Hand-over note, after the visit to the rental firm

They hire welding cells to small metal shops by the week and want a six-axis collaborative arm that carries a MIG torch. Across their branches and partners we plan for 4,000 a year. It is a middle-priced product: cost matters, but a unit that comes back broken costs them more.

**Work.** Reach 1300 mm, payload 12.5 kg at the tool face. The torch and its mount, about 3 kg, run all shift in any position. Full payload at full reach is an occasional lift, at most a fifth of the cycle. With the torch on, it should swing round its base at 100°/s and turn the torch at 150°/s. For pipe work, base and tool should each turn a full turn both ways. Repeatability 0.1 mm. Welders teach it by leading the tool by hand.

**Safety.** ISO 10218-1. If power fails at standstill, the tool may sink no more than 50 mm. Welding current must not get into the arm through the torch mount.

**Hard use.** Expect spatter, grinding dust and splashes: IP54. Hirers change tools often and snag the torch cable, which can pull with 100 N. The firm's own workshop must be able to swap a failed joint.

**Handling.** Two people carry it: 45 kg at most, with everything on it but the control box. It may cover no more than 220 mm square of table.

**It must fit:**
- welding tables with 16 mm holes on a 50 mm grid, which take M10 threaded inserts;
- their pedestals: four M8 threads and two 8 mm pins on a 170 mm circle;
- tools to ISO 9409-1-50-4-M6;
- their control box: 48 V behind an 8 A slow fuse, and a serial bus, through a 6 m cable;
- their 350 A torch: 32 mm seat, 29 mm long, with a 4 mm index hole; cable 22 mm thick.

Processes and suppliers are open.

# The design

**What the lift asks of each joint**

I start with the arm straight out. The payload weighs 12.5 × 9.81 = 123 N, and at 1.30 m it puts 160 N m on the shoulder. The arm's own weight brings that to about 298 N m by my estimate, and the elbow to 139 N m. At the wrist the tool face lies up to 167 mm from the first wrist axis: 20.5 N m, or about 26 with the wrists' own weight.

One motor size for all joints would make the wrists as fat as the shoulder. Motors in the base with belts would take weight off the arm, but a failed joint could then not be swapped alone. I choose one self-contained joint in three sizes: large for base and shoulder, medium for the elbow, small for the three wrists. Each has a frameless motor, a hollow shaft and a strain wave reducer of 101 to 1, whose crossed roller bearing also carries the next link.

| | Large | Medium | Small |
|---|---|---|---|
| Asked at full lift, N m | 298 | 139 | 26 |
| Motor × 101 × 0.75, N m | 303 | 144 | 32 |
| Gear, average / repeated peak, N m | 216 / 333 | 108 / 157 | 39 / 54 |
| Housing diameter, mm | 151 | 117 | 90 |

The medium gear would fail at the shoulder: 157 against 298 N m. In the wrists the 80 mm reducer leaves 5 mm of metal around it in a 90 mm housing. The next size up is 90 mm across and would need a fatter wrist.

The full lift exceeds the average rating of the two larger gears, so it is short-time work. With the torch alone the shoulder carries about 298 − 160 + 38 = 176 N m. A fifth of the cycle at 298 and the rest at 176 has a cube mean of 213 N m, just inside 216. The controller has to enforce that.

**An arm that folds past itself**

Upper arm and forearm lie side by side. The upper tube stands 176 mm beside the base axis, and the elbow's 136.7 mm offset brings the forearm back to 39.3 mm. In one plane the links would meet much sooner; here the elbow folds 167° each way.

The links are extruded 6061 tubes, sawn, bored at the ends and bonded to turned collars. Stiffness sets the wall. The upper tube, 108 mm with a 5 mm wall, sees 120 N m at its middle under the payload and adds about 0.3 mm of sag at the tool. A 3 mm wall would add 0.5 mm. The forearm carries less, so 84 × 3 mm does.

The housings have a side port and a room behind it that no straight core can leave. Pressure die casting can't hold a sand core, and milling from solid wastes most of the block. Gravity die casting in A356 round a sand core suits 4,000 to 8,000 of each shape. It leaves me to machine the reducer's bore, the motor's seats and the port. Wrist 2 needs a longer port, so it gets a housing of its own.

For swapping joints, the six larger seams have 16 teeth with 30° flanks, one of them wider so that the joint goes together only one way. Two half clamps draw them shut. A clamp takes too much room at 90 mm, so the four wrist seams are a spigot with eight M3 screws. I estimate 62 N m of friction at the loosest fit, against a 54 N m peak. That is thin and needs a test. A braked wrist gives way only at 0.45 × 101 / 0.67 = 68 N m, so a knock could turn the seam first. Its brake has to slip earlier; the lift needs only 0.17 N m there.

Output flanges and clamps are turned from 7075, motor shafts from 42CrMo4 bar, then hardened and ground. Caps are moulded in PC-ABS. A PTFE ring and a rubber band close each turning seam, and a foam gasket, squeezed from 3 to 2.1 mm, closes each cap.

**When the power goes**

A spring pushes a steel pin between the six arms of a star on the motor shaft; a solenoid pulls the joint free by pushing the pin down. The star sits in a friction stack, so a stop at speed slips instead of breaking the gear. A friction brake that holds directly would have no play, but it needs a far stronger magnet in a crowded joint. Held through the gear, the shoulder's 298 N m is 298 × 0.67 / 101 = 2.0 N m at the star, and the stack slips at 3 N m.

The price is play. If an arm just covers the pin when the power fails, the shaft makes a full sixth of a turn before the next arm is caught: 60 / 101 = 0.6° at the joint. With the arm stretched out and the wrist bent, the tool face lies 1351, 739 and 167 mm from the axes of shoulder, elbow and wrist, and sinks by up to 23 mm; with three arms it would be 47. The stack then slips: it is set to within a tenth, so at full lift it may hold only 2.7 − 2.0 = 0.7 N m more than the load, and a fall of 60° runs on for 60 × 2.0 / 0.7 = 171°. At the shoulder alone that makes 231 / 101 = 2.3°, or 54 mm.

**Wires inside, torch outside**

Four wires, two for 48 V and two for the bus, run from board to board through the hollow shafts. They lie loose in each bore and twist through up to a full turn each way; a grommet at one end and a tie, or at the base the cable gland, at the other keep the twist off the contacts. The torch cable can't follow them: it is 22 mm thick and the elbow's tube has a 17 mm bore. It slides outside through three moulded eyes that open for it.

The eyes sit on sheets bolted to rails, and the rails are strapped to the tubes, so no hole weakens or opens a tube. A 100 N pull square to the forearm's wide sheet, with the cable at the eye's outer end, gives about 61 MPa on average along its bolt line, which 3 mm aluminium takes. The narrow bracket on the upper arm sees 210 MPa, so that one is S355 steel.

Each joint has two encoders, one on the motor shaft and one on a tube that brings the output's angle back through it. A second controller on each drive board watches the first. The large and medium boards pass their bridge's heat through an aluminium angle into the bearing plate.

At the tool, a disc with four gauged spokes measures the welder's hand. He holds a 74 mm puck with two buttons. A laminate disc and sleeved screws separate the torch holder from it. The holder leans the torch 30° outward to pass wrist 2, and an index pin puts a replaced torch back in its place.

The foot is turned from aluminium to the pedestal's pattern. A 15 mm steel plate carries the same pattern and bolts to the table on a 150 mm square.

**Building and swapping**

Each joint is built and tested alone: motor, bearing plate and brake from the cap side, reducer and output flange from below, then encoders and board. The aluminium angle reaches over the star, whose six arms couldn't pass it, so it is screwed on after the star. The arm goes together from the foot up; wires are plugged and tied, then the caps go on. To swap a joint, the workshop takes off the caps on both sides, unplugs the wires and opens its seams.

**Verdicts**

- Reach: met, 612.7 + 571.55 + 119.85 = 1304 mm.
- Payload at full reach for a fifth of the cycle: to be tested. On the estimated weights the shoulder's cube mean is 213 to 215 of 216 N m, which leaves nothing for acceleration. The elbow's drive peaks at 150 N m, only 11 more than the lift takes, so these lifts are slow. At 120°/s, 298 N m is 624 W, while the box gives 48 × 8 = 384 W, so it must slow them too. Before release the cycle has to be worked out with its accelerations; above 216 N m the shoulder needs a larger gear.
- Torch all shift: met on torque, about 180 of 216 N m with the wrist bent and the torch at its farthest, and 2.4 of the motor's 4 N m. How warm the closed joint gets is to be measured.
- Speeds: met, 120°/s at the base and 180°/s at the tool; the 100 and 150°/s asked take 1683 of 2100 and 2525 of 3800 rpm.
- Full turns: met by the bare arm, missed with the torch cable in its eyes. It has to come out first. I would ask the firm whether it may hang from a boom for pipe work; a torch with a swivelling cable would cost more. Even from a boom the cable can wind round the wrist as the tool turns, so its slack is to be tested. How long the wires in the bores bear the twist is to be tested.
- Leading by hand: to be tested.
- Repeatability: to be tested. One encoder count is 0.03 mm at full reach.
- Sinking: missed. At the tool face play takes up to 23 of the 50 mm, but slip brings the shoulder's share alone to 54 mm. The torch's tip lies some 300 mm farther out and can sink by about 33 mm from play alone. The drive boards must short the motor windings when the power fails, so that slip in all joints together stays within the 27 mm left at the tool face and the 17 mm left at the torch's tip. A circuit that does this without supply, and its braking torque from the windings' resistance, have to be worked out. Then it needs a test, also of whether the pin finds the narrow gaps between six arms at speed.
- Mass: to be weighed. The estimate is 40.9 kg, but it leaves out the torch's 3.5 m cable and most of the 6 m base cable, for which 4 kg remain.
- Table area: met, 190 mm square, or 190 × 204 mm with the cable gland.
- Interfaces: met at table (M10, 150 mm square), pedestal (M8 and 8 mm pins, 170 mm circle), tool face (M6 in steel inserts, 50 mm circle) and torch (32 mm seat, 4 mm pin). Not shown at the control box: the boards use RS-485, and the firm has to name its bus and plug.
- IP54: to be tested.
- ISO 10218-1: missed so far. For leading by hand the standard wants an emergency stop and an enabling device near the tool; the puck has only two plain buttons. The rest is to be tested.
- Spatter: to be tested on the PC-ABS caps and rubber bands; if it burns through, they need metal shields.
- Welding current: to be tested. The tightest gap is about 1 mm, at the end of the screws' sleeves, and spatter round bare screw heads could bridge little more. A silicone cap, pressed into the well round each of the four heads, keeps it out; the caps come off when the holder does. How long they bear spatter belongs to the test.
- Cable snags: met by the steel bracket, 210 of 355 MPa; the forearm's sheet near its last bolt, the plastic eyes and the straps are to be tested, with 26 N m on the forearm's two straps and 21 N m on the upper arm's single one.
- Joint swap: met, but the base joint's supply plug is fitted after threading and has to be taken off and refitted.
- Cost: not costed.

**Open points**

The model below doesn't have these yet:
- Shorted windings: no release without them.
- Emergency stop and enabling device on the puck: to be added before release.
- Wrist brakes that slip before their seams turn: to be set to about 0.35 instead of 0.45 N m before release.
- Torch cable on full turns: no release without the firm's answer and a test with the cable on a boom.

design.py (build123d, millimetres) builds the pieces and their assembly, and ends with product, the parts list, where each made piece names the folder of its shop programs. Its other words: bodies: what moves as one, the first standing still; joins: how the copies of a body hold; joints: a tree, each at 0 in the pose drawn; stops: copies that meet at the end of a range; couples: gears, screws, belts and cables; followers: pushed along until they touch; springs: their two ends; cables: drawn only; order: each copy with the way it comes from, and how far; show: about six seconds of the product at work; stands: false if it is held, hung or bolted down; mounted: what a wall, door or bench holds; beside: lies by the product; yearly: how many are made in a year; spec: the ratings, loads, sizes and flows of such a product; drives: what moves each axis; tools: tool points with their payload; harnesses: wires and cables with their ends, holds and runs, cut to length. Part 1 of 4:

FILE: design.py
"""Six-axis collaborative welding arm: 1300 mm reach, 12.5 kg payload, with torch holder and cable guides."""
import functools
import math

from build123d import *


# ---- Axes
SHOULDER_HEIGHT = 180.7
SHOULDER_OFFSET = 176
UPPER_ARM = 612.7
ELBOW_OFFSET = 136.7
FOREARM = 571.55
WRIST_1_OFFSET = 134.85
WRIST_2_OFFSET = 119.85
TOOL_OFFSET = 116.55
POSE = (90, 0, 15, 195, 0, 0)
TURN = 360
ELBOW_FOLD = 167  # each way from straight; the joint itself turns 360 each way, but beyond this wrist 1 meets the shoulder
RATIO = 101  # 200 and 202 teeth, output from the circular spline
EFFICIENCY = 0.75  # of the reducers; 0.67 when the load drives them
PAYLOAD = 12.5

# ---- Fits and threads
PRESS, BEARING_FIT = 0.05, 0.02  # on the diameter, ground; the bearings' is the mean of an m5 seat in their bore
SLIP = 0.04
BOND = 0.06
SNUG = 0.03  # on the diameter, where a turned seat centres a hub or tube
REGISTER, FLOAT = 0.01, 0.006  # mean play on the diameter: of the reducer's two h6 pilots in their K6 bores, and of the front bearing, which slides in a JS5 seat
# These bores are finish-bored to a gauge. Reducer and bearing plate go into a housing warmed by 40 K, which opens their bores by 0.05 to 0.13
BUSH_PLAY = 0.07  # pressed in, the tube bush's bore is so far over the nominal size: 0.1 of play on the tube cold, 0.06 at 90 C
HARD_COAT = 0.025  # what hard anodising adds to a diameter
LEAD_IN = 0.5
PITCH = {3: 0.5, 4: 0.7, 5: 0.8, 6: 1, 8: 1.25, 10: 1.5}
CLEAR = {3: 3.4, 4: 4.5, 5: 5.5, 6: 6.6, 8: 8.5, 10: 11}
CAP_HEAD = {3: (5.5, 2.5), 4: (7, 3), 5: (8.5, 4), 6: (10, 5), 8: (13, 6)}  # ISO 4762: head, key
BUTTON_HEAD = {3: (5.7, 1.65, 2), 4: (7.6, 2.2, 2.5), 6: (10.5, 3.3, 4), 10: (17.5, 5.5, 6)}  # ISO 7380: head, height, key
SUNK_HEAD = 6.72  # ISO 10642 M3

# ---- Couplings and seams
FLANK = 30
TEETH, TOOTH_HEIGHT, KEY_TOOTH = 16, 1.2, 3  # one tooth is wider and clocks the joint
FACE_GAP = 0.15  # each face stands back so that the flanks bear
RIDGE_FACE, TOOTH_ROOT = FACE_GAP - TOOTH_HEIGHT / 2, FACE_GAP + TOOTH_HEIGHT / 2  # behind the seam: the teeth straddle it, so both ridges keep the same lip
CLAMP_CLEAR, CLAMP_SPLIT = 0.6, 1.5
BAND_THICK, BAND_PROUD = 1.5, 0.4
BAND_GRIP = 0.4  # a band is drawn so far into its seat and each shoulder; at a joint it pushes the slide ring across its play onto the housing
SLIDE_RING, SLIDE_PLAY = 1, 0.25
SPIGOT_R, SPIGOT_WALL = 39.5, 6  # the wrists' screwed coupling
SPIGOT_PLAY = 0.025  # mean, on the diameter, of h6 in H7: the screws draw the sleeve onto the spigot, and friction carries the load
SEAM_ANGLES = (15, 67.5, 112.5, 157.5, 202.5, 247.5, 292.5, 337.5)  # the odd one clocks the joint
SEAM_SCREW_BACK = 0.3
PORT_STEP = 0.5  # the side port is this much slimmer than the barrel
MOUTH_CHAMFER = 0.8  # the turned edge of a housing, beside its slide ring

# ---- The stack behind the motor, from the end of the motor sleeve
BEARING_WIDE, BEARING_SECTION, INNER_RING, BALL, SEAL_WIDE = 7, 6, 1.9, 3.2, 4
WAVE_PRESS = 0.15  # a wave spring is drawn so far into each of its seats, and a disc spring by its joint's disc_press
NIP = 0.2  # the rear bearing's outer ring stands so far over the plate's recess, so the retainer clamps even the narrowest ring of ISO 492
PLATE_THICK, PLATE_LIP, LIP_THICK = 6.95, 2, 1.5
PLATE_PILOT, PILOT_WALL = 4, 1.7  # the pilot is k5 in an H6 bore of its own, and the rear bearing's seat is M6: neither has play
RETAINER_THICK, RETAINER_ANGLES = 1.5, (30, 150, 270)
STAR_AT, STAR_THICK, SHIM, SET_SHIM = 13, 2, 1, 0.5
STAR_ARMS, STAR_RING, ARM_ROOT, ARM_TIP, STAR_TURN = 6, 4.5, 7, 3, 65  # a light star whose tapered arms spring when they strike the pin
BOARD_POST, COVER_POST, CAP_POST, LONG_POST, STUD = 23, 12, 8, 55, 6
SHAFT_END, HUB_LONG, HUB_WALL, READER, READER_HIGH, READER_GAP, TUBE_BUSH_LONG = 25.5, 5, 3, 4, 1, 0.5, 6
CABLE_TUBE_WALL, CABLE_TUBE_LEDGE = 1.5, 1
TRACK_AT = PLATE_THICK + BOARD_POST - READER_HIGH - READER_GAP
PIN_D, PIN_HEAD_D, PIN_HEAD, PIN_LONG, PIN_STROKE, PIN_ANGLE = 5, 9, 2.6, 15.7, 3, 90
PIN_BUSH_D, PIN_BUSH_LONG, PIN_GROOVE, PIN_CLIP_D, PIN_CLIP = 8, 8, 4, 9, 0.7  # DIN 179 bush, DIN 6799 clip
PIN_BUSH_SEAT = PIN_BUSH_D - 0.02  # a stock undersize reamer: the n6 bush stays tight in the warm aluminium
CLIP_SLOT = PIN_CLIP_D + 2
PIN_HEAD_AT, PIN_CLIP_AT = STAR_AT + (STAR_THICK - PIN_HEAD) / 2, PLATE_THICK - PIN_BUSH_LONG - PIN_CLIP - 0.1
PIN_SPRING = dict(wire=0.3, outer=6, active_coils=3.5, free_length=7.9, fitted_length=round(PIN_HEAD_AT - PLATE_THICK, 2))  # 0.27 N with the brake on, 0.65 N with it off
SOLENOID_D, SOLENOID_LONG, SOLENOID_OHMS = 13, 14, 18
PLUNGER_REACH = PLATE_THICK + BOARD_POST - PIN_HEAD_AT - PIN_HEAD
SINK_ANGLE, SINK_LONG, SINK_WIDE, SINK_WEB, SINK_TOP, SINK_SCREWS, PAD_THICK, PAD_FITTED = -97, 36, 21, 6, 4, (-10, 10), 1, 0.8  # under the motor bridge
BOARD_THICK, COVER_THICK = 1.6, 1.5
POST_ANGLES = (60, 180, 300)
PLATE_ANGLES = (45, 135, 225, 315)
RIB_ANGLES, RIB_THICK = (105, 135, 165, 195, 225, 255), 3.5
GEAR_SCREWS = 12
WIRE_NOTCH, LEAD_SLOT, LEAD_ROOM = 16, 14, 2  # the bearing plate's notch is so much deeper than the board's, for the bend of the motor leads
BUSH_HOLE, BUSH_BORES = 20, {"Wire bush": 2.7, "Wrist wire bush": 2.2}  # the plugs pass the hole; the slit grommet goes in after them and grips the wires
GUARD_WIDE, GUARD_LONG, GUARD_BEND = 8, 33, 2  # the cover plate's finger, which keeps the wires off the brake star

# ---- Wiring
PLUG_ANGLES = {"port": 34, "shaft": 135, "motor": -33}
PLUG_REFS = {"port": "J1", "shaft": "J2", "motor": "J3", "thermistor": "J5"}
BIG_PLUG, SMALL_PLUG = "JST VH 4", "Nano-Fit 2x2"  # each passes the cable tube of its joint
BUS_WIRE = "PTFE flex"  # fine strands in a thin, slippery wall, for the twist in the joints
ARM_WIRES, FOREARM_WIRES, WRIST_WIRES = ("AWG18", "AWG22"), ("AWG20", "AWG22"), ("AWG24", "AWG24")  # power, data; the wrists' bear 383 degrees on the 111 mm that lie along the axis
BUS = {"+48V": "red", "GND": "black", "BUS_A": "white", "BUS_B": "grey"}
TOOL_PINS = {"AN_1": "white", "AN_0": "brown", "OUT_0": "green", "OUT_1": "yellow", "+24V": "grey", "IN_0": "pink", "IN_1": "blue", "GND": "red"}  # DIN 47100
SUPPLY_AMPS, BASE_CABLE, PUCK_LOOP = 8, 8.5, 68
FUSE_AMPS = {"Elbow": 5, "Wrist": 3.5}  # on these drive boards, for the thinner wires that go on from them
EARTH_R, EARTH_ANGLES, EARTH_RING = 61.5, {"earth": 200, "screen": -20}, 0.8
CUT = {"outside": 305, "jacket": 42.5, "earth": 100, "Base cable": 265, "Shoulder bus": 245, "Upper arm bus": 610, "Forearm bus": 760, "Wrist 2 bus": 175, "Wrist 3 bus": 165,
       "Tool bus": 135, "pads": 13, "thermistor": 60, "gauge": 33, "Tool socket leads": 24, "Puck cable": 168, "Puck socket leads": 52, "buttons": (54, 32)}  # free lengths

# ---- Caps
CAP_WALL, CAP_TAPER, CAP_TILT, CAP_BEAD, CAP_BEAD_HIGH, CAP_RECESS, DRAFT = 2.2, 7, 3, 1.8, 5.5, 8, 2
CAP_SKIRT, SKIRT_LIFT, SKIRT_RAMP = 1.5, 0.3, 5  # the bead reaches over the housing's rim, which takes knocks from the side
PANEL_WIDE, PANEL_HIGH, PANEL_PROUD = 22, 13, 0.5  # the raised field on a cap's tall side
GASKET_THICK, GASKET_FITTED, GASKET_WIDE, CAP_WASHER = 3, 2.1, 3.2, 0.5


def tan(degrees):
    return math.tan(math.radians(degrees))


def polar(r, degrees, z=0):
    return r * math.cos(math.radians(degrees)), r * math.sin(math.radians(degrees)), z


class Module:
    """One size of joint. Its origin is where joint axis and side port cross; the cap is at +z, the output at -z, the port at +x."""

    def __init__(s, **sizes):
        vars(s).update(sizes)
        s.mouth = -s.out + s.band / 2 + SLIDE_RING + SLIDE_PLAY
        s.race = s.spline_at + s.spline_wide + 1
        s.web = s.race + s.race_wide + s.brim
        s.ledge = s.web + 2 * s.screw
        s.floor = s.web + s.web_thick + 0.6
        s.front = s.floor - BEARING_WIDE
        s.spring_at = s.front - s.preload[2]
        s.seal_at = s.spring_at - 2 - SEAL_WIDE
        s.stack_at = s.floor + 1 + s.winding
        s.sleeve = s.stack_at + s.stack + s.winding + 1
        s.sleeve_r = s.stator / 2 + 3.5
        s.pilot_r = s.stator / 2 + 0.5
        s.plate_screw_r = s.stator / 2 + 4.5
        s.plate_r = s.cap_screw_r + 4
        s.bearing_r = s.shaft / 2 + BEARING_SECTION
        s.nose = s.shaft - 2
        s.retainer_r = s.bearing_r + 3.5
        s.retainer_d = 2 * s.retainer_r + 9
        s.pin_r = s.stator / 2 + 5
        s.notch = s.sleeve_r + 0.5
        s.guard = s.notch + 0.8
        s.slip_high = s.slip_disc[0] + s.disc_cone - 2 * s.disc_press
        s.clip_at = s.sleeve + STAR_AT + STAR_THICK + SHIM + s.slip_high + SET_SHIM
        s.board = s.sleeve + PLATE_THICK + BOARD_POST
        s.board_r = s.post_r + 4.5
        s.plug_r = s.post_r - 5
        s.cover = s.board + BOARD_THICK + COVER_POST
        s.long_posts = s.cap_screw_r != s.post_r
        s.cap_seat = s.sleeve + PLATE_THICK + LONG_POST if s.long_posts else s.cover + COVER_THICK + CAP_POST
        s.output_track, s.motor_track = s.tube / 2 + 6, s.tube / 2 + 12.5
        s.readers = (-s.motor_track, -s.output_track, s.output_track)  # two face each other on the output's track, so that a shift of ring or board cancels
        s.clamped = "ridge" in sizes
        s.seat_r = s.r + BAND_PROUD - BAND_THICK
        s.slide_r = s.gear_d / 2 - 0.5
        s.flange_end = -s.out + RIDGE_FACE if s.clamped else -s.out - s.band / 2
        s.tube_at = s.flange_end + 1.5
        s.tube_long = math.ceil(s.sleeve + TRACK_AT + HUB_LONG + 0.5 - s.tube_at)
        s.rated = min(math.floor(s.motor_torque * RATIO * EFFICIENCY), s.gear_torque["average"])


LARGE = Module(
    name="Large", r=75.5, out=89, port=87, band=11, blend=10, rim=60, slope=15, top=90, crown=8, cap_screw_r=65, cap_angles=(30, 100, 155, 205, 260, 330),
    wall=5, web_thick=6, ridge=63, neck=60, throat=55, clamp_screw=(5, 20), clamp_screw_r=68.5, clamp_head=7, clamp_window=8,
    gear=32, gear_d=142, gear_circle=132, spline_d=110, spline_circle=100, screw=5, gear_screw=35, flange_screw=16,
    spline_at=-76, spline_wide=14, race_wide=23, brim=3.5, flange=6, gear_grams=(205, 970, 1260, 340),
    gear_torque=dict(rated=137, average=216, peak=333, momentary=647),
    stator=92, stack=33, winding=5.5, gap_d=68, rotor_bore=51, motor_torque=4, motor_grams=(600, 125, 420), skirt_play=0.5,
    shaft=40, shaft_bore=31, flats=35.6, tube=28, tube_bush=32, web_seal=47, nose_seal=48, preload=(46, 0.7, 2.4, 100), clip=(1.75, 36), post_r=55,
    peak=330, speed=120, motor_rpm=2100, phase_amps=17, phase_wire="2.5 mm2", motor_plug="MR60 3", plugs=(BIG_PLUG, BIG_PLUG), sink=True,
    slip_disc=(0.9, 500), disc_cone=0.8, disc_press=0.25, slip_torque=3, ring_screw=0, lead_long=122, bush_long=70, arch_long=55)
MEDIUM = Module(
    name="Elbow", r=58.5, out=70.7, port=68, band=10, blend=8, rim=50, slope=14, top=75, crown=8, cap_screw_r=48, cap_angles=POST_ANGLES,
    wall=3.5, web_thick=5, ridge=48.4, neck=46, throat=42.5, clamp_screw=(4, 16), clamp_screw_r=53.1, clamp_head=6, clamp_window=6,
    gear=25, gear_d=110, gear_circle=102, spline_d=85, spline_circle=77, screw=4, gear_screw=30, flange_screw=12,
    spline_at=-60, spline_wide=10, race_wide=20, brim=3, flange=5, gear_grams=(115, 500, 590, 150),
    gear_torque=dict(rated=67, average=108, peak=157, momentary=284),
    stator=82, stack=20, winding=5, gap_d=60, rotor_bore=44, motor_torque=1.9, motor_grams=(315, 80, 225), skirt_play=0.4,
    shaft=30, shaft_bore=22, flats=26.2, tube=20, tube_bush=23, web_seal=37, nose_seal=35, preload=(35, 0.5, 2, 75), clip=(1.5, 26.6), post_r=48,
    peak=150, speed=180, motor_rpm=3100, phase_amps=12, phase_wire="AWG16", motor_plug="MR30 3", plugs=(BIG_PLUG, SMALL_PLUG), sink=True,
    slip_disc=(0.65, 290), disc_cone=0.8, disc_press=0.25, slip_torque=1.4, ring_screw=180, lead_long=85, bush_long=60, arch_long=42)
SMALL = Module(
    name="Wrist", r=45, out=67, port=WRIST_2_OFFSET - 67, band=8, blend=7, rim=38.5, slope=13, top=61, crown=8, cap_screw_r=35.5, cap_angles=POST_ANGLES,
    wall=3.5, web_thick=4, throat=35,
    gear=17, gear_d=80, gear_circle=74, spline_d=60, spline_circle=54, screw=3, gear_screw=25, flange_screw=10,
    spline_at=-59, spline_wide=6.5, race_wide=16, brim=3, flange=4, gear_grams=(63, 225, 240, 45),
    gear_torque=dict(rated=24, average=39, peak=54, momentary=110),
    stator=50, stack=14, winding=4, gap_d=35, rotor_bore=26, motor_torque=0.42, motor_grams=(92, 20, 49), skirt_play=0.3,
    shaft=20, shaft_bore=13.5, flats=16.8, tube=12, tube_bush=14, web_seal=26, nose_seal=24, preload=(26.4, 0.4, 1.6, 50), clip=(1.2, 17), post_r=35.5,
    peak=54, speed=180, motor_rpm=3800, phase_amps=4.4, phase_wire="AWG20", motor_plug="JST VH 3", plugs=(SMALL_PLUG, SMALL_PLUG), sink=False,
    slip_disc=(0.55, 140), disc_cone=0.55, disc_press=0.15, slip_torque=0.45, ring_screw=0, lead_long=85, bush_long=47, arch_long=42)
MODULES = (LARGE, MEDIUM, SMALL)
LONG_PORT = WRIST_1_OFFSET - SMALL.out  # wrist 2
BEND_LEG = ELBOW_OFFSET - MEDIUM.out

# ---- Mounting plate and foot
BASE_SIDE, BASE_THICK, BASE_CORNER, TABLE_PITCH = 190, 15, 12, 150
TABLE_SCREW = 25
FOOT_D, FOOT_CIRCLE, FOOT_RIM, FOOT_LAND, FOOT_POCKET_R, FOOT_FLARE, FOOT_SINK = 190, 170, 17, 3, 8.5, 35, 6
FOOT_BORE, FOOT_PIN, FOOT_PIN_DEEP = 136, 8, 9
FOOT_TOP = SHOULDER_HEIGHT - LARGE.out
GLAND_AT, GLAND_FACE, GLAND_SPOT = 36, 84, 30  # the spot face takes the socket spanner that tightens the gland's body
GLAND_THREAD, GLAND_PITCH, GLAND_ENTRY, GLAND_FLATS, GLAND_HIGH, GLAND_BORE = 16, 1.5, 7, 20, 25, 9

# ---- Tubes
UPPER_D, FOREARM_D = 108, 84
TUBE_WALL, COLLAR_WALL, TUBE_LAP, TUBE_BOND = {UPPER_D: 5, FOREARM_D: 3}, 3, 30, 0.2
TUBE_SEAT = {d: d - 2 * wall + 1.5 for d, wall in TUBE_WALL.items()}  # both ends are bored
SHOULDER_COLLAR, ELBOW_COLLAR, FOREARM_COLLAR, WRIST_COLLAR, COLLAR_LAND = 31, 14, 22, 18, 4  # from the middle of the seam
COLLAR_NECK, COLLAR_BLEND = 2.5, 4
UPPER_LONG = UPPER_ARM - LARGE.port - MEDIUM.port - SHOULDER_COLLAR - ELBOW_COLLAR
FOREARM_LONG = FOREARM - BEND_LEG - SMALL.port - FOREARM_COLLAR - WRIST_COLLAR

# ---- Tool flange, from the tool face: ISO 9409-1-50-4-M6
TOOL_SPIGOT, TOOL_SPIGOT_HIGH, TOOL_RECESS, TOOL_RECESS_DEEP, TOOL_CIRCLE, TOOL_PIN = 63, 6.5, 31.5, 6.2, 50, 6
TOOL_SEAM = SMALL.out - TOOL_OFFSET
TOOL_THICK, TOOL_THREAD, TOOL_PLAY, TOOL_SEAL_AT, GROOVE_R, GROOVE_WIDE = 13, 9, 0.3, -9.8, 30.2, 2.7
INSERT_D, INSERT_PITCH, INSERT_LONG, INSERT_COLLAR_D, INSERT_COLLAR = 8, 1, 8, 9, 1  # steel inserts carry the four M6 threads
SENSOR_AT, SENSOR_THICK, SENSOR_D, SENSOR_PLAY, SENSOR_RING, SENSOR_HUB, SPOKE = -20, 6, 72, 0.2, 50, 27, 6
SENSOR_CIRCLE, HUB_CIRCLE, HUB_PILOT, HUB_PIN, TOOL_POST, TOOL_BOARD_D = 58, 18, 8, 4, 6, 66
SENSOR_ANGLES = tuple(22.5 + 45 * k for k in range(8))
TOOL_TIE_AT, TOOL_TIE_HOLES, TOOL_TIE_D, GAUGE_SOCKET_ANGLE = -11, (-3.6, 3.6), 3.2, 22
TOOL_BOARD_AT = SENSOR_AT - SENSOR_THICK - TOOL_POST
SOCKET_AT, SOCKET_FLAT, SOCKET_THREAD = -36.5, 1, 8  # M8, eight poles
PLUG_HIGH, PLUG_ARM = 17, 22

# ---- Hand-guiding puck and torch holder
PUCK_D, PUCK_LONG, PUCK_SOCKET_AT = 74, 62, 24
PUCK_BORE, PUCK_FLOOR, PUCK_PAIR_AT, PUCK_SEAT = 36, 10, 53, 8.5
PUCK_SPIGOT = TOOL_RECESS - 0.08  # with this play, spigot and pin enter the ISO 9409-1 face together
BUTTON_ANGLE, BUTTONS_AT, BUTTON_D, BUTTON_PITCH, BUTTON_THREAD, BUTTON_LONG = 90, (21, 41), 12, 0.75, 12, 20
SLEEVE_D, SLEEVE_COLLAR = 7, 1  # the sleeves that keep the holder's screws from bridging the spacer disc
DISC_D, INSULATOR_THICK, DISC_THICK, DISC_CIRCLE, DISC_ANGLES = 84, 10, 12, 60, (67, 113, 247, 293)
HOLDER_WIDE, HOLDER_THICK, HOLDER_TAIL, HOLDER_SCREWS = 32, 20, 34, (-11, 11)
EYE_AT, EYE_D, EYE_LONG, EYE_TILT = (102, -24, 26), 44, 28, 30  # the handle leans outward, so that it passes wrist 2
EYE_GAP, EYE_WIDE, EYE_EAR, EYE_SCREWS, EYE_THREAD = 1, 55, 13, (-22.5, 22.5), 14
DISC_PIN_AT, HOLDER_PINS, DOWEL_LONG, DOWEL_DEEP = 28, (-26, 26), 12, 7
HOLDER_AT = PUCK_LONG + INSULATOR_THICK + DISC_THICK

# ---- Cable guides: along the tube from its joint, and across
FIN_THICK = 3
FIN_OUTLINE = [(0, -88), (0, -170), (400, -280), (400, -90), (310, -90), (310, -49), (86, -49), (68, -72)]
FIN_BOLTS, FIN_GUIDES = (96, 196, 296), [(358, -233, 90), (31, -142, 22)]
BRACKET_AT, BRACKET_WIDE, BRACKET_FROM, BRACKET_TO, BRACKET_NECK, BRACKET_BOLTS, BRACKET_GUIDE = 315, 56, 61, 200, 24, 24, 183
RAIL_FOOT, RAIL_FOOT_THICK, RAIL_WEB, RAIL_HIGH, RAIL_BOLT, RAIL_VEE, RAIL_END = 26, 4, 5, 32, 23, 12, {FOREARM_D: 8, UPPER_D: 16}
STRAP_WIDE, STRAP_THICK = 12, 0.7
GUIDE_LONG, GUIDE_WIDE, GUIDE_HIGH, GUIDE_RIM, GUIDE_WALL = 100, 52, 22, 10, 2.6
GUIDE_BOLT, LAP_THICK, LAP_PLAY = (GUIDE_LONG - GUIDE_RIM) / 2, 4.5, 0.1
TORCH_CABLE, TORCH_D, TORCH_HANDLE, TORCH_NECK, TORCH_TIP, TORCH_BEND, TORCH_DIP = 22, 42, 175, 24, 95, 22.5, 2
TORCH_SEAT, TORCH_INDEX, HANDLE_SCREWS = 32, 160.5, (95, 132)
TORCH_AT, TORCH_HEADING = (-300, -203, 25.9), -85


# ---- Shared features
DOWN = (Align.CENTER, Align.CENTER, Align.MAX)
UP = (Align.CENTER, Align.CENTER, Align.MIN)


def broken(points):
    """A closed outline in which a corner (r, z, c) is chamfered by c."""
    out = []
    for k, p in enumerate(points):
        if len(p) == 2 or not p[2]:
            out.append(p[:2])
            continue
        for q in (points[k - 1], points[(k + 1) % len(points)]):
            part = p[2] / math.dist(p[:2], q[:2])
            out.append((p[0] + (q[0] - p[0]) * part, p[1] + (q[1] - p[1]) * part))
    return out


def outline(points, plane=Plane.XZ):
    with BuildSketch(plane) as sketch:
        Polygon(*broken(points), align=None)
    return sketch.sketch


def annulus(outer, inner, z=0):
    with BuildSketch(Plane.XY.offset(z)) as sketch:
        Circle(outer / 2)
        Circle(inner / 2, mode=Mode.SUBTRACT)
    return sketch.sketch


def around(r, angles, z=0):
    return [Rot(0, 0, a) * Pos(r, 0, z) for a in angles]


def radial(r, angles, z=0):
    """Places on a cylinder whose own z points outward."""
    return [p * Rot(0, 90, 0) for p in around(r, angles, z)]


def spaced(count, start=0):
    return [start + 360 * k / count for k in range(count)]


FLIP = Rot(180, 0, 0)


def hole(d, depth):
    Cylinder(d / 2, depth, align=DOWN, mode=Mode.SUBTRACT)


def blind_thread(d, depth):
    hole(d, depth)
    hole(round(d - PITCH[d], 1), depth + 3 * PITCH[d])


def ridge(s, at, way):
    """The flange that a clamp grips, from its bore to the root of its neck. The seam lies at `at`, the piece on the side `way`."""
    root = s.band / 2 - 1.6
    tip = root - (s.ridge - s.neck) * tan(FLANK)
    return [(s.throat, at + way * RIDGE_FACE), (s.ridge, at + way * RIDGE_FACE), (s.ridge, at + way * tip), (s.neck, at + way * root), (s.neck, at + way * s.band / 2)]


def socket(at, way):
    """The sleeve that takes a wrist's spigot, from its floor to the shoulder beside the band."""
    half = way * SMALL.band / 2
    return [(SPIGOT_R, at + half), (SPIGOT_R, at - half, LEAD_IN), (SMALL.seat_r, at - half), (SMALL.seat_r, at + half)]


TOOTH_BASE = (TOOTH_HEIGHT + 2 * FACE_GAP) / tan(FLANK)  # half of its width


@functools.cache
def vees(s):
    """A ring of V prisms that stand on z = -TOOTH_ROOT; teeth and pockets share their flanks."""
    with BuildPart() as ring:
        for k, angle in enumerate(spaced(TEETH)):
            flat, apex = KEY_TOOTH / 2 * (k == 0), RIDGE_FACE + TOOTH_HEIGHT
            corners = [(-TOOTH_BASE - flat, -TOOTH_ROOT), (TOOTH_BASE + flat, -TOOTH_ROOT), (flat, apex), (-flat, apex)][:4 if flat else 3]
            plane = Plane(polar(s.throat - 1, angle), x_dir=polar(1, angle + 90), z_dir=polar(1, angle))
            extrude(outline(corners, plane), s.ridge - s.throat + 2, dir=plane.z_dir)
    return ring.part


@functools.cache
def tooth_gaps(s):
    """What is cut away between the teeth of a flange that lies below the seam z = 0."""
    teeth = vees(s)
    with BuildPart() as gaps:
        extrude(annulus(2 * s.ridge + 1, 2 * s.throat - 1, -TOOTH_ROOT), TOOTH_HEIGHT + 0.2)
        add(teeth, mode=Mode.SUBTRACT)
    return gaps.part


def seam_holes(place):
    """Countersunk holes through a wrist sleeve, round the z axis of the place."""
    with Locations(*[place * p for p in radial(SMALL.seat_r, SEAM_ANGLES)]):
        with Locations((0, 0, 0.1)):
            hole(CLEAR[3], SMALL.seat_r - SPIGOT_R + 1)
            Cone(1, SUNK_HEAD / 2 + 0.25, SUNK_HEAD / 2 - 0.75, align=DOWN, mode=Mode.SUBTRACT)


def port_seam(port):
    """The seam at a side port; its z points away from the housing."""
    return Pos(port, 0, 0) * Rot(0, 90, 0)


def rim_plane(s, lift=0):
    return Plane(Pos(0, 0, s.rim) * Rot(0, -s.slope, 0)).offset(lift)


# ---- Joint housings
@functools.cache
def tee(s):
    with BuildPart() as body:
        Cylinder(s.r, 4 * s.r, rotation=(0, 0, 180))
        Cylinder(s.r - PORT_STEP, 2 * s.r, rotation=(0, 90, 0), align=UP)
        fillet([e for e in body.edges() if e.geom_type not in (GeomType.CIRCLE, GeomType.LINE)], s.blend)
    return body.part


def housing_skin(s, port, stock=0):
    whole = tee(s)
    with BuildPart() as skin:
        add(whole)
        split(bisect_by=Plane.XY.offset(s.mouth - stock))
        split(bisect_by=Plane.YZ.offset(port - s.band / 2 + stock), keep=Keep.BOTTOM)
        split(bisect_by=rim_plane(s, stock), keep=Keep.BOTTOM)
    return skin.part


def gear_room(s, stock=0):
    """The reducer's bore and seat, round the hub that reaches into the flexspline."""
    bore, seat, hub, lead = (s.gear_d + REGISTER) / 2 - stock, s.gear_circle / 2 - s.screw - 1, s.bearing_r + 3, 0 if stock else LEAD_IN
    end = s.seal_at - stock
    return [(0, s.mouth - stock), (bore + lead, s.mouth - stock), (bore, s.mouth + LEAD_IN), (bore, s.web - stock), (seat, s.web - stock), (seat, s.web + 0.6), (hub, s.web + 0.6), (hub, end), (0, end)]


def motor_bore(s, stock=0):
    """Seats of seal, wave spring, front bearing, stator and bearing plate, from the reducer's side to the sleeve's end."""
    lead, land = 0 if stock else LEAD_IN, s.shaft / 2 + 2.4 - stock
    seal, bearing, stator, well = s.web_seal / 2 - stock, s.bearing_r + FLOAT / 2 - stock, (s.stator + BOND) / 2 - stock, s.stator / 2 - 1 - stock
    end, floor, pilot = s.seal_at - stock, s.floor + stock, s.sleeve - PLATE_PILOT - 0.5
    if stock:
        return [(0, end), (land, end), (land, s.spring_at + stock), (bearing, s.spring_at + stock), (bearing, floor), (well, floor), (well, s.sleeve + stock), (0, s.sleeve + stock)]
    return [(0, end), (seal + lead, end), (seal, end + lead), (seal, end + SEAL_WIDE), (land, end + SEAL_WIDE), (land, s.spring_at), (bearing, s.spring_at), (bearing, floor, lead),
            (well, floor), (well, s.stack_at), (stator, s.stack_at), (stator, pilot - lead), (s.pilot_r, pilot), (s.pilot_r, s.sleeve - 0.3), (s.pilot_r + 0.3, s.sleeve), (0, s.sleeve)]


def mouth_edge(s):
    """The chamfer at the output end, drawn on through the blend of the side port."""
    return [(s.r - MOUTH_CHAMFER + run, s.mouth + run) for run in (-1, 4)]


def port_profile(s, port):
    inner = port - s.band / 2 - 1
    if s.clamped:
        return [(s.throat, inner), *ridge(s, port, -1), (s.neck, inner)]
    return [(SPIGOT_R, inner), *socket(port, -1)[1:], (s.seat_r, inner)]


def port_room(s, port):
    r, end = s.r - PORT_STEP - s.wall, port - s.band / 2 - s.wall - 1
    with BuildPart() as room:
        revolve(outline([(0, 0), (r, 0), (r, end, 2), (0, end)], Plane.ZX), Axis.X)
        split(bisect_by=Plane.XY.offset(min(-0.62 * s.r, s.ledge)) if s.clamped else Plane.XY.offset(s.ledge))
        Cylinder(s.throat, port + s.band, rotation=(0, 90, 0), align=UP)
        with Locations((0, 0, s.ledge)):
            hole(s.gear_d + 2 * s.wall - 1, s.r)  # the reducer's wall runs on behind the port
    return room.part


def housing_body(s, port, stock=0):
    """The casting; stock is the metal left on the faces that are machined."""
    # Ribs, sleeve and web meet without their casting radii
    skin, side = housing_skin(s, port, stock), port_room(s, port)
    inside, ledge_r, floor = s.r - s.wall, s.gear_circle / 2 - s.screw, s.floor
    with BuildPart() as body:
        add(skin)
        revolve(outline([(0, floor), (ledge_r - (s.ledge - floor), floor), (ledge_r, s.ledge), (inside, s.ledge), (inside, 2 * s.r), (0, 2 * s.r)]), Axis.Z, mode=Mode.SUBTRACT)
        add(side, mode=Mode.SUBTRACT)
        with BuildSketch(Plane.XY.offset(floor - 1)):  # motor sleeve and screw bosses
            Circle(s.sleeve_r)
            with Locations(*around(s.plate_screw_r - 0.3, PLATE_ANGLES)):
                Circle(3.8)
        extrude(amount=s.sleeve + stock - floor + 1)
        with Locations(*around((s.sleeve_r + inside) / 2, RIB_ANGLES, floor - 1)):
            Box(inside - s.sleeve_r + 2, RIB_THICK, s.sleeve - 5 - floor, align=UP)
        with Locations((s.stator / 2 + 1, 0, s.stack_at + s.stack)):  # way of the motor leads
            Box(8, LEAD_SLOT, 2 * s.winding + 4, align=UP, mode=Mode.SUBTRACT)
        with Locations(*around(s.stator / 2 + 1, [PIN_ANGLE], s.sleeve + PIN_HEAD_AT - PIN_LONG - PIN_STROKE - 1)):  # room for the brake pin's clip
            Box(8, CLIP_SLOT, PIN_LONG, align=UP, mode=Mode.SUBTRACT)
        revolve(outline(gear_room(s, stock)), Axis.Z, mode=Mode.SUBTRACT)
        revolve(outline(motor_bore(s, stock)), Axis.Z, mode=Mode.SUBTRACT)
    return body.part


def port_flange(s, port):
    pockets = port_seam(port) * FLIP * vees(s) if s.clamped else None
    with BuildPart() as flange:
        revolve(outline(port_profile(s, port), Plane.ZX), Axis.X)
        if s.clamped:
            add(pockets, mode=Mode.SUBTRACT)
        else:
            seam_holes(port_seam(port - SEAM_SCREW_BACK))
    return flange.part


def housing(s, port):
    casting, flange, (low, high) = housing_body(s, port), port_flange(s, port), mouth_edge(s)
    with BuildPart() as part:
        add(casting)
        revolve(outline([low, (high[0], low[1]), high]), Axis.Z, mode=Mode.SUBTRACT)
        add(flange)
        with Locations(*around(s.gear_circle / 2, spaced(GEAR_SCREWS), s.ledge)):
            hole(s.screw, s.ledge - s.web)
        with Locations(*around(s.plate_screw_r, PLATE_ANGLES, s.sleeve)):
            blind_thread(3, 8)
    return part.part


def cap_dome(s, wall=0):
    """The cap's smooth outside, or with a wall the room inside it; it runs on below the rim."""
    low, high = s.rim - s.r / 2, s.top + 10
    with BuildPart() as dome:
        with Locations((s.r * tan(s.slope) * tan(CAP_TAPER), 0, low)):
            Cone(s.r - wall + (s.rim + 2 - low) * tan(CAP_TAPER), s.r - wall + (s.rim + 2 - high) * tan(CAP_TAPER), high - low, align=UP)
        split(bisect_by=Plane(Pos(0, 0, s.top - wall) * Rot(0, -CAP_TILT, 0)), keep=Keep.BOTTOM)
        fillet(dome.faces().filter_by(GeomType.PLANE).sort_by(Axis.Z)[-1].edges(), s.crown - wall)
    return dome.part


def cap_wells(s, wall=0):
    """The notches in which the cap's screws sit."""
    wide = CAP_RECESS + 2 * wall
    with BuildPart() as wells:
        with BuildSketch(Plane.XY.offset(s.cap_seat + CAP_WALL - wall)):
            with Locations(*around(s.cap_screw_r + 10, s.cap_angles)):
                SlotOverall(20 + wide, wide)
        extrude(amount=25, taper=-DRAFT)
    return wells.part


def cap_outside(s):
    dome, raised, wells, seat = cap_dome(s), cap_dome(s, -PANEL_PROUD), cap_wells(s), rim_plane(s, -CAP_SKIRT)
    with BuildPart() as panel:
        with BuildSketch(Plane.XY.offset(s.rim - s.r * tan(s.slope) + GASKET_FITTED + 1)):
            with Locations((-s.r, 0)):
                Rectangle(12, PANEL_WIDE)
        extrude(amount=PANEL_HIGH, taper=DRAFT)
        add(raised, mode=Mode.INTERSECT)
    with BuildPart() as bead:
        with Locations((s.r * tan(s.slope) * tan(DRAFT), 0, s.rim)):
            Cone(s.r + CAP_BEAD + s.r / 2 * tan(DRAFT), s.r + CAP_BEAD - s.r / 2 * tan(DRAFT), s.r)
        split(bisect_by=seat.offset(CAP_BEAD_HIGH), keep=Keep.BOTTOM)
        fillet(bead.faces().filter_by(GeomType.PLANE).sort_by(Axis.Z)[-1].edges(), 0.8)
        split(bisect_by=seat)
        Cylinder(s.cap_screw_r + CAP_RECESS / 2 + 0.5, 4 * s.r, mode=Mode.SUBTRACT)
    with BuildPart() as skin:
        add(dome)
        split(bisect_by=seat)
        add(panel.part)
        add(wells, mode=Mode.SUBTRACT)
        add(bead.part)
    return skin.part


def skirt_relief(s):
    """The skirt rises over the blend of the side port."""
    half, low = s.r / 3, -CAP_SKIRT - 1
    with BuildPart() as relief:
        extrude(outline([(-half - SKIRT_RAMP, low), (half + SKIRT_RAMP, low), (half, SKIRT_LIFT), (-half, SKIRT_LIFT)], Plane.YZ), s.r + 10)
    return rim_plane(s) * relief.part


def cap_room(s):
    dome, wells, relief = cap_dome(s, CAP_WALL), cap_wells(s, CAP_WALL), skirt_relief(s)
    with BuildPart() as rebate:  # it takes the gasket and the housing's rim
        with Locations((s.r * tan(s.slope) * tan(1), 0, s.rim)):
            Cone(s.r + s.skirt_play + s.r / 2 * tan(1), s.r + s.skirt_play - s.r / 2 * tan(1), s.r)
        split(bisect_by=rim_plane(s, GASKET_FITTED), keep=Keep.BOTTOM)
    with BuildPart() as room:
        add(dome)
        add(wells, mode=Mode.SUBTRACT)
        add(rebate.part)
        add(relief)
    return room.part


def cap(s):
    skin, room = cap_outside(s), cap_room(s)
    with BuildPart() as part:
        add(skin)
        add(room, mode=Mode.SUBTRACT)
        with Locations(*around(s.cap_screw_r, s.cap_angles, s.cap_seat + CAP_WALL)):
            hole(CLEAR[3], CAP_WALL)
    return part.part


def cap_gasket(s):
    """It lies on the slanted rim; at the low side it is cut back so that the cap's lip passes it."""
    stretch, lean = 1 / math.cos(math.radians(s.slope)), GASKET_THICK * tan(s.slope)
    with BuildPart() as part:
        with BuildSketch():
            with Locations((lean / 2, 0)):
                Ellipse(s.r * stretch - lean / 2, s.r)
            Ellipse((s.r - GASKET_WIDE) * stretch, s.r - GASKET_WIDE, mode=Mode.SUBTRACT)
        extrude(amount=GASKET_THICK)
    return part.part


# ---- Seams
def seam_band(s):
    inner, outer, half = s.seat_r - BAND_GRIP, s.r + BAND_PROUD, s.band / 2 + BAND_GRIP
    with BuildPart() as part:
        revolve(outline([(inner, -half), (outer, -half, 0.4), (outer, half, 0.4), (inner, half)]), Axis.Z)
    return part.part


def slide_ring(s):
    with BuildPart() as part:
        extrude(annulus(2 * s.r, 2 * s.slide_r + 0.4), SLIDE_RING)
    return part.part


def clamp_profile(s):
    (_, tip), half = ridge(s, 0, 1)[2], s.band / 2 - 0.3
    floor, mouth = tip - CLAMP_CLEAR * tan(FLANK), tip + (s.ridge - s.neck - CLAMP_CLEAR) * tan(FLANK)
    bore, groove = s.neck + CLAMP_CLEAR, s.ridge + CLAMP_CLEAR
    return [(bore, -half), (s.seat_r, -half), (s.seat_r, half), (bore, half), (bore, mouth), (groove, floor), (groove, -floor), (bore, -mouth)]


def clamp_half(s):
    d = s.clamp_screw[0]
    with BuildPart() as part:
        revolve(outline(clamp_profile(s)), Axis.Z, 180)
        split(bisect_by=Plane.ZX.offset(CLAMP_SPLIT))
        with Locations(Pos(s.clamp_screw_r, 0, 0) * Rot(90, 0, 0)):
            hole(CLEAR[d], s.r)
        with Locations(Pos(s.clamp_screw_r, s.clamp_head, 0) * Rot(90, 0, 0)):
            hole(CAP_HEAD[d][0] + 0.3, s.r)
            Box(s.r / 4, s.clamp_window, s.r, align=(Align.MIN, Align.CENTER, Align.MAX), mode=Mode.SUBTRACT)
        with Locations(Pos(-s.clamp_screw_r, CLAMP_SPLIT, 0) * Rot(90, 0, 0)):
            blind_thread(d, s.clamp_screw[1] - s.clamp_head)
    return part.part


# ---- Made parts of a joint
def flange_well(s):
    """The well for the screw heads: hub radius, outer radius, floor."""
    return s.nose_seal / 2 + 4, s.throat if s.clamped else SPIGOT_R - SPIGOT_WALL, s.spline_at - s.flange


def output_flange_profile(s):
    z, pilot, bore, seat = s.spline_at, (s.spline_d + REGISTER) / 2, s.tube / 2 - CABLE_TUBE_LEDGE, s.tube / 2
    if s.clamped:
        edge = -s.out + s.band / 2
        rim = [*ridge(s, -s.out, 1)[1:], (s.slide_r, edge), (s.slide_r, edge + 3), (pilot + 3, z)]
    else:
        rim = [(SPIGOT_R - SPIGOT_PLAY / 2, s.flange_end, LEAD_IN), (SPIGOT_R - SPIGOT_PLAY / 2, z - 1), (pilot + 3, z)]
    return [(bore, s.flange_end, 1), *rim, (pilot + 3, z + 2), (pilot, z + 2, LEAD_IN), (pilot, z), (s.nose_seal / 2, z, LEAD_IN), (s.nose_seal / 2, z - SEAL_WIDE),
            (s.nose / 2 + 1, z - SEAL_WIDE), (s.nose / 2 + 1, z - SEAL_WIDE - 1), (seat, z - SEAL_WIDE - 1, LEAD_IN), (seat, s.tube_at), (bore, s.tube_at)]


def output_flange(s):
    hub, outer, floor = flange_well(s)
    gaps = Pos(0, 0, -s.out) * FLIP * tooth_gaps(s) if s.clamped else None
    with BuildPart() as part:
        revolve(outline(output_flange_profile(s)), Axis.Z)
        extrude(annulus(2 * outer, 2 * hub, floor), s.flange_end - floor, mode=Mode.SUBTRACT)
        with Locations(*around(s.spline_circle / 2, spaced(GEAR_SCREWS), s.spline_at)):
            hole(CLEAR[s.screw], s.flange)
        if s.clamped:
            add(gaps, mode=Mode.SUBTRACT)
        else:
            with Locations(*radial(SPIGOT_R, SEAM_ANGLES, -s.out - SEAM_SCREW_BACK)):
                hole(3, SPIGOT_WALL + 1)
    return part.part


def cable_tube_profile(s):
    """Drawn tube with both ends turned: one for the output flange, the other for the bush in the motor shaft and the encoder ring."""
    bore, seat, drawn = s.tube / 2 - CABLE_TUBE_WALL, (s.tube - SNUG - HARD_COAT) / 2, min(s.tube + 1, s.shaft_bore - 1) / 2
    low, high = s.spline_at - SEAL_WIDE - s.tube_at, s.sleeve + SHAFT_END - TUBE_BUSH_LONG - 2 - s.tube_at
    return [(bore, 0, 0.3), (seat, 0, 0.3), (seat, low), (drawn, low + 1), (drawn, high - 1), (seat, high), (seat, s.tube_long, 0.3), (bore, s.tube_long, 0.4)]


def cable_tube(s):
    with BuildPart() as part:
        revolve(outline(cable_tube_profile(s)), Axis.Z)
    return part.part


def motor_shaft_profile(s, stock=0):
    """Stock is what the lathe leaves on the seats that are ground."""
    nose, cam, seat, magnet = (d / 2 + stock for d in (s.nose, s.nose + PRESS, s.shaft + BEARING_FIT, s.rotor_bore - BOND))
    start, end, rotor, groove, step = s.spline_at - SEAL_WIDE, s.sleeve + SHAFT_END, s.stack_at - 2, s.clip_at + s.clip[0], s.shaft / 2 + INNER_RING - 0.1
    shoulder, ledge, bush = s.spline_at + s.spline_wide + 3, s.sleeve + STAR_AT - SHIM - 0.5, s.tube_bush / 2 - stock
    return [(s.shaft_bore / 2, start), (nose, start, LEAD_IN), (nose, s.spline_at), (cam, s.spline_at + 1), (cam, shoulder), (seat, shoulder, 0.3), (seat, s.floor),
            (step, s.floor), (step, rotor - 2), (s.rotor_bore / 2 + 1, rotor - 2), (s.rotor_bore / 2 + 1, rotor), (magnet, rotor), (magnet, rotor + s.stack + 4, LEAD_IN),
            (step, rotor + s.stack + 4), (step, s.sleeve), (seat, s.sleeve), (seat, ledge, 0.3), (nose, ledge),
            (nose, s.clip_at - 0.1), (s.clip[1] / 2, s.clip_at - 0.1), (s.clip[1] / 2, groove), (nose, groove), (nose, end, LEAD_IN),  # groove: DIN 471
            (bush, end, 0.3), (bush, end - TUBE_BUSH_LONG), (s.shaft_bore / 2, end - TUBE_BUSH_LONG)]


def motor_shaft(s):
    with BuildPart() as part:
        revolve(outline(motor_shaft_profile(s)), Axis.Z)
        with Locations(*around(s.flats / 2 + 2, (0, 180), s.sleeve + STAR_AT - SHIM - 0.5)):  # two flats drive the friction washers
            Box(4, s.nose, SHAFT_END, align=UP, mode=Mode.SUBTRACT)
    return part.part


def thrust_collar_profile(s):
    """It backs the lower friction washer, and passes the disc spring's force on to clamp the rear bearing's inner ring."""
    bore, stem, high = s.shaft / 2 + 0.05, s.shaft / 2 + INNER_RING - 0.1, STAR_AT - SHIM - BEARING_WIDE
    return [(bore, 0, 0.3), (stem, 0), (stem, high - 2), (s.nose / 2 + 5, high - 2, 0.3), (s.nose / 2 + 5, high), (bore, high)]


def thrust_collar(s):
    with BuildPart() as part:
        revolve(outline(thrust_collar_profile(s)), Axis.Z)
    return part.part


def bearing_retainer(s):
    with BuildPart() as part:
        extrude(annulus(s.retainer_d, 2 * (s.bearing_r - PLATE_LIP)), RETAINER_THICK)
        with Locations(*around(s.retainer_r, RETAINER_ANGLES, RETAINER_THICK)):
            hole(CLEAR[3], RETAINER_THICK)
    return part.part


def bearing_plate_profile(s):
    """The rear bearing locates the shaft both ways: its outer ring is clamped between the plate's lip and the retainer."""
    lip, seat, pilot, inside = s.bearing_r - PLATE_LIP, s.bearing_r, s.pilot_r, winding_recess(s)[1]
    recess, floor = s.retainer_d / 2 + 1, BEARING_WIDE - NIP
    return [(lip, -LIP_THICK), (inside, -LIP_THICK), (inside, -PLATE_PILOT), (pilot, -PLATE_PILOT, 0.3), (pilot, 0), (s.plate_r, 0), (s.plate_r, PLATE_THICK, 0.3),
            (recess, PLATE_THICK), (recess - LEAD_IN, floor), (seat, floor, LEAD_IN), (seat, 0), (lip, 0)]


def winding_recess(s):
    """Inner and outer radius of the plate's recess over the windings."""
    return s.bearing_r + LIP_THICK, s.pilot_r - PILOT_WALL


PILOT_GAPS = {0: WIRE_NOTCH, PIN_ANGLE: CLIP_SLOT}  # for the motor leads, and for the brake pin's clip


def sink_place(s, z=0):
    """The middle of the heat bridge's foot."""
    return around(s.board_r - 1.2 - SINK_WEB / 2, [SINK_ANGLE], z)[0]


def sink_screws(s, z=0):
    return [sink_place(s, z) * Pos(0, y) for y in SINK_SCREWS] if s.sink else []


SINK_HIGH = BOARD_POST - PAD_FITTED
SINK_SECTION = [(-SINK_WEB / 2, 0), (SINK_WEB / 2, 0), (SINK_WEB / 2, SINK_HIGH), (SINK_WEB / 2 - SINK_WIDE, SINK_HIGH), (SINK_WEB / 2 - SINK_WIDE, SINK_HIGH - SINK_TOP), (-SINK_WEB / 2, SINK_HIGH - SINK_TOP - 2)]


def make_heat_bridge():
    """It leads the heat of the motor bridge over the brake star into the bearing plate and the housing."""
    with BuildPart() as part:
        extrude(outline(SINK_SECTION), SINK_LONG / 2, both=True)
        with Locations(*[Pos(0, y) * FLIP for y in SINK_SCREWS]):
            blind_thread(3, 7)
    return part.part


def post_places(s, z=0):
    return around(s.post_r, POST_ANGLES, z) + (around(s.cap_screw_r, s.cap_angles, z) if s.long_posts else [])


def wire_notch(s, deeper=0):
    with BuildSketch() as sketch:
        with Locations((s.notch - deeper + s.r / 2, 0)):
            RectangleRounded(s.r, WIRE_NOTCH, 4.5)
    return sketch.sketch


def bearing_plate(s):
    with BuildPart() as part:
        revolve(outline(bearing_plate_profile(s)), Axis.Z)
        extrude(annulus(*[2 * r for r in winding_recess(s)[::-1]]), -PLATE_PILOT, mode=Mode.SUBTRACT)
        extrude(wire_notch(s, LEAD_ROOM), PLATE_THICK, mode=Mode.SUBTRACT)
        for angle, wide in PILOT_GAPS.items():
            with Locations(*around(s.pilot_r, [angle])):
                Box(8, wide, PLATE_PILOT, align=DOWN, mode=Mode.SUBTRACT)
        with Locations(*around(s.plate_screw_r, PLATE_ANGLES, PLATE_THICK), *sink_screws(s, PLATE_THICK)):
            hole(CLEAR[3], PLATE_THICK)
        with Locations(*post_places(s, PLATE_THICK), *around(s.retainer_r, RETAINER_ANGLES, PLATE_THICK)):
            hole(3, PLATE_THICK)
        with Locations(polar(s.pin_r, PIN_ANGLE, PLATE_THICK)):
            hole(PIN_BUSH_SEAT, PLATE_THICK)
    return part.part


def brake_star(s):
    tip, hub = s.pin_r - 1.8, s.nose / 2 + STAR_RING
    with BuildPart() as part:
        with BuildSketch() as star:
            Circle(hub)
            with PolarLocations(0, STAR_ARMS):
                Polygon((hub - 1, -ARM_ROOT / 2), (tip, -ARM_TIP / 2), (tip, ARM_TIP / 2), (hub - 1, ARM_ROOT / 2), align=None)
            fillet([v for v in star.vertices() if math.hypot(v.X, v.Y) < tip - 1], 5)
            fillet([v for v in star.vertices() if math.hypot(v.X, v.Y) > tip - 1], 1)
            Circle(s.nose / 2 + 0.15, mode=Mode.SUBTRACT)
        extrude(amount=STAR_THICK)
    return part.part


PIN_R, PIN_NECK = (PIN_D - 0.06) / 2, PIN_CLIP_AT - PIN_HEAD_AT
BRAKE_PIN_PROFILE = [(0, -PIN_LONG), (PIN_R, -PIN_LONG, 0.3), (PIN_R, 0), (PIN_HEAD_D / 2, 0), (PIN_HEAD_D / 2, PIN_HEAD, 0.3), (0, PIN_HEAD)]


def make_brake_pin():
    with BuildPart() as part:
        revolve(outline(BRAKE_PIN_PROFILE), Axis.Z)
        extrude(annulus(PIN_HEAD_D, PIN_GROOVE, PIN_NECK), PIN_CLIP + SLIP, mode=Mode.SUBTRACT)
    return part.part

def make_brake_spring():
    with BuildPart() as part:
        extrude(annulus(PIN_SPRING["outer"], PIN_SPRING["outer"] - 2 * PIN_SPRING["wire"]), PIN_SPRING["fitted_length"])
    return part.part


def drive_board(s):
    with BuildPart() as part:
        extrude(annulus(2 * s.board_r, s.tube + 2 * HUB_WALL + 1.5), BOARD_THICK)
        extrude(wire_notch(s), BOARD_THICK, mode=Mode.SUBTRACT)
        with Locations(*around(s.post_r, POST_ANGLES, BOARD_THICK)):
            hole(3.2, BOARD_THICK)
    return part.part


def cover_outline(s, finger):
    with BuildSketch() as plate:
        Circle(s.plug_r - 8)
        with Locations(*around(s.post_r / 2, POST_ANGLES)):
            SlotCenterToCenter(s.post_r, 8)
        Rectangle(finger, GUARD_WIDE, align=(Align.MIN, Align.CENTER))
        fillet([v for v in plate.vertices() if abs(math.hypot(v.X, v.Y) - s.plug_r + 8) < 0.01], 3)
        Circle(BUSH_HOLE / 2, mode=Mode.SUBTRACT)
        with Locations(*around(s.post_r, POST_ANGLES)):
            Circle(CLEAR[3] / 2, mode=Mode.SUBTRACT)
    return plate.sketch


def cover_plate(s):
    with BuildPart() as part:
        extrude(cover_outline(s, s.guard - GUARD_BEND), COVER_THICK, dir=(0, 0, 1))
        revolve(part.faces().filter_by(Plane.YZ).sort_by(Axis.X)[-1], Axis((s.guard - GUARD_BEND, 0, -GUARD_BEND), (0, 1, 0)), 90)
        extrude(part.faces().sort_by(Axis.Z)[0], GUARD_LONG - GUARD_BEND)
    return part.part


# ---- Bought parts of a joint
def pitch_r(s):
    return s.gear * 2.54 / 2


def raceway(s, play):
    """The line between the two rings of the crossed roller bearing."""
    r, mid, roller = s.spline_d / 2 + 1 + play, s.race + s.race_wide / 2, s.screw * 0.8
    return [(r, s.race), (r, mid - roller), (r + roller, mid), (r, mid + roller), (r, s.race + s.race_wide - 1)]


def flexspline(s):
    r, clamp = pitch_r(s), s.gear_circle / 2 - s.screw - 1
    with BuildPart() as part:
        revolve(outline([(r - 0.7, s.spline_at + 1), (r, s.spline_at + 1), (r, s.web - 2), (clamp, s.web - 2), (clamp, s.web - s.brim), (s.gear_d / 2, s.web - s.brim),
                         (s.gear_d / 2, s.web, 0.6), (clamp, s.web), (clamp, s.web - 1.3), (r - 0.7, s.web - 1.3)]), Axis.Z)
        with Locations(*around(s.gear_circle / 2, spaced(GEAR_SCREWS), s.web)):
            hole(s.screw + 0.5, s.brim)
    return part.part


def output_bearing(s):
    way = raceway(s, 0.06)
    with BuildPart() as part:
        revolve(outline([*way, (way[0][0], s.web - s.brim), (s.gear_d / 2, s.web - s.brim), (s.gear_d / 2, s.race, 0.2)]), Axis.Z)
        with Locations(*around(s.gear_circle / 2, spaced(GEAR_SCREWS), s.web - s.brim)):
            hole(s.screw + 0.5, s.race_wide)
    return part.part


def circular_spline(s):
    r, way = pitch_r(s) + 0.1, raceway(s, 0)
    with BuildPart() as part:
        revolve(outline([(r, s.spline_at), (s.spline_d / 2, s.spline_at, 0.6), (s.spline_d / 2, s.race), *way, (r + 1.5, way[-1][1]), (r + 1.5, s.race - 1), (r, s.race - 1)]), Axis.Z)
        with Locations(*[p * FLIP for p in around(s.spline_circle / 2, spaced(GEAR_SCREWS), s.spline_at)]):
            hole(s.screw, s.flange_screw - s.flange + 2)
    return part.part


def wave_generator(s):
    r, low, high, hub = pitch_r(s) - 0.8, s.spline_at + 1, s.spline_at + s.spline_wide, s.nose / 2 + 3
    ball = s.gear / 5
    with BuildPart() as part:
        revolve(outline([(s.nose / 2, low), (r, low), (r, high), (hub, high), (hub, high + 3), (s.nose / 2, high + 3, LEAD_IN)]), Axis.Z)
        extrude(annulus(2 * r - 2, 2 * r - 2 - 2 * ball, low), 1, mode=Mode.SUBTRACT)  # the flexible bearing's cage
        extrude(annulus(2 * r - 2, 2 * r - 2 - 2 * ball, high), -1, mode=Mode.SUBTRACT)
    return part.part


def stator(s):
    with BuildPart() as part:
        revolve(outline([(s.gap_d / 2, 0), (s.stator / 2, 0, 0.4), (s.stator / 2, s.stack), (s.gap_d / 2, s.stack)]), Axis.Z)
        with PolarLocations(s.gap_d / 2, 18):
            Box(2.4, 1.2, s.stack, align=UP, mode=Mode.SUBTRACT)
    return part.part


def windings(s):
    outer, inner = s.stator / 2 - 2, s.gap_d / 2 + 1.3
    with BuildPart() as part:
        for root, end in ((0, -s.winding), (s.stack, s.stack + s.winding)):
            revolve(outline([(inner, root), (outer, root), (outer, end, 1.2), (inner, end, 1.2)]), Axis.Z)
            with Locations(*around((outer + inner) / 2, spaced(18, 10), end)):
                Box(outer - inner + 2, 1, s.winding * 1.5, mode=Mode.SUBTRACT)
    return part.part


def rotor(s):
    outer = s.gap_d / 2 - 0.6
    with BuildPart() as part:
        revolve(outline([(s.rotor_bore / 2, -2, LEAD_IN), (outer, -2), (outer, s.stack + 2), (s.rotor_bore / 2, s.stack + 2)]), Axis.Z)
        with Locations(*around(outer, spaced(20), -2)):
            Box(4, 0.5, s.stack + 4, align=UP, mode=Mode.SUBTRACT)
    return part.part


def ball_row(s, play=0):
    with BuildSketch(Plane.XZ) as sketch:
        with Locations((s.shaft / 2 + BEARING_SECTION / 2, BEARING_WIDE / 2)):
            Circle(BALL / 2 + play)
    return sketch.sketch


def bearing_inner_ring(s):
    r = s.shaft / 2
    with BuildPart() as part:
        revolve(outline([(r, 0, 0.3), (r + INNER_RING, 0), (r + INNER_RING, BEARING_WIDE), (r, BEARING_WIDE, 0.3)]), Axis.Z)
        revolve(ball_row(s), Axis.Z)
    return part.part


def bearing_outer_ring(s):
    r = s.shaft / 2 + INNER_RING + 0.25
    with BuildPart() as part:
        revolve(outline([(r, 0), (s.bearing_r, 0, 0.3), (s.bearing_r, BEARING_WIDE, 0.3), (r, BEARING_WIDE)]), Axis.Z)
        revolve(ball_row(s, SLIP), Axis.Z, mode=Mode.SUBTRACT)
    return part.part


def lip_seal(shaft, outer):
    r, rim = shaft / 2, outer / 2
    with BuildPart() as part:
        revolve(outline([(r + 0.8, 0), (rim, 0, 0.4), (rim, SEAL_WIDE, 0.4), (rim - 1, SEAL_WIDE), (rim - 1, 1), (r + 1.4, 1), (r + 0.8, 3.4), (r, 3.2), (r, 2.6)]), Axis.Z)
    return part.part


def web_seal(s):
    return lip_seal(s.shaft, s.web_seal)


def flange_seal(s):
    return lip_seal(s.nose, s.nose_seal)


def wave_spring(outer, inner, thick, high):
    wave = (high - thick) / 2 + WAVE_PRESS
    rims = [Edge.make_spline([polar(d / 2, a, wave - WAVE_PRESS + wave * math.cos(math.radians(3 * a))) for a in spaced(36)], periodic=True) for d in (inner, outer)]
    with BuildPart() as part:
        extrude(Face.make_surface_from_curves(*rims), thick, dir=(0, 0, 1))
    return part.part


def preload_spring(s):
    return wave_spring(2 * s.bearing_r - 0.8, *s.preload[:3])


def slip_spring(s):
    inner, outer, low, high, thick = s.nose / 2 + 0.2, s.nose / 2 + 5, -s.disc_press, s.slip_high + s.disc_press, s.slip_disc[0]
    with BuildPart() as part:
        revolve(outline([(inner, high - thick), (outer, low), (outer, low + thick), (inner, high)]), Axis.Z)
    return part.part


def friction_washer(s):
    with BuildSketch() as bore:
        Circle(s.nose / 2 + 0.1)
        Rectangle(s.flats + 0.1, 2 * s.nose, mode=Mode.INTERSECT)
    with BuildPart() as part:
        Cylinder(s.nose / 2 + 5, SHIM, align=UP)
        extrude(bore.sketch, SHIM, mode=Mode.SUBTRACT)
    return part.part


def slip_shim(s):
    with BuildPart() as part:
        extrude(annulus(s.nose + 7, s.nose + 0.1), SET_SHIM)
    return part.part


def plain_bush(bore, outer, long):
    with BuildPart() as part:
        revolve(outline([(bore / 2, 0, 0.3), (outer / 2, 0, 0.3), (outer / 2, long), (bore / 2, long, 0.2)]), Axis.Z)
    return part.part


def tube_bush(s):
    """As sold: pressing it into the shaft closes its bore by the whole interference."""
    return plain_bush(s.tube + BUSH_PLAY + PRESS, s.tube_bush + PRESS, TUBE_BUSH_LONG)


def make_pin_bush():
    return plain_bush(PIN_D, PIN_BUSH_D + BEARING_FIT, PIN_BUSH_LONG)


def make_pin_clip():
    with BuildPart() as part:
        with BuildSketch():
            Circle(PIN_CLIP_D / 2)
            Circle(PIN_GROOVE / 2, mode=Mode.SUBTRACT)
            Rectangle(PIN_CLIP_D, 3.3, align=(Align.MIN, Align.CENTER), mode=Mode.SUBTRACT)
        extrude(amount=PIN_CLIP)
    return part.part


def make_thermal_pad():
    with BuildPart() as part:
        Box(SINK_WIDE, SINK_LONG, PAD_THICK, align=UP)
    return part.part


def circlip(s):
    thick, groove = s.clip
    with BuildPart() as part:
        with BuildSketch():
            Circle(groove / 2 + 2.2 * thick)
            with Locations((groove / 2 + 2, 0)):
                RectangleRounded(5, 10, 1.5)
                Rectangle(12, 1.5, mode=Mode.SUBTRACT)
                with GridLocations(1, 5.5, 1, 2):
                    Circle(1, mode=Mode.SUBTRACT)
            Circle(groove / 2, mode=Mode.SUBTRACT)
        extrude(amount=thick)
    return part.part


def ring_screws(s):
    """For the motor's ring and the output's: the set screw's height, and the radii between which its thread runs."""
    return (SHAFT_END - HUB_LONG / 2, s.nose / 2, s.motor_track + 2.5), (TRACK_AT + HUB_LONG / 2, s.tube / 2, s.tube / 2 + HUB_WALL)
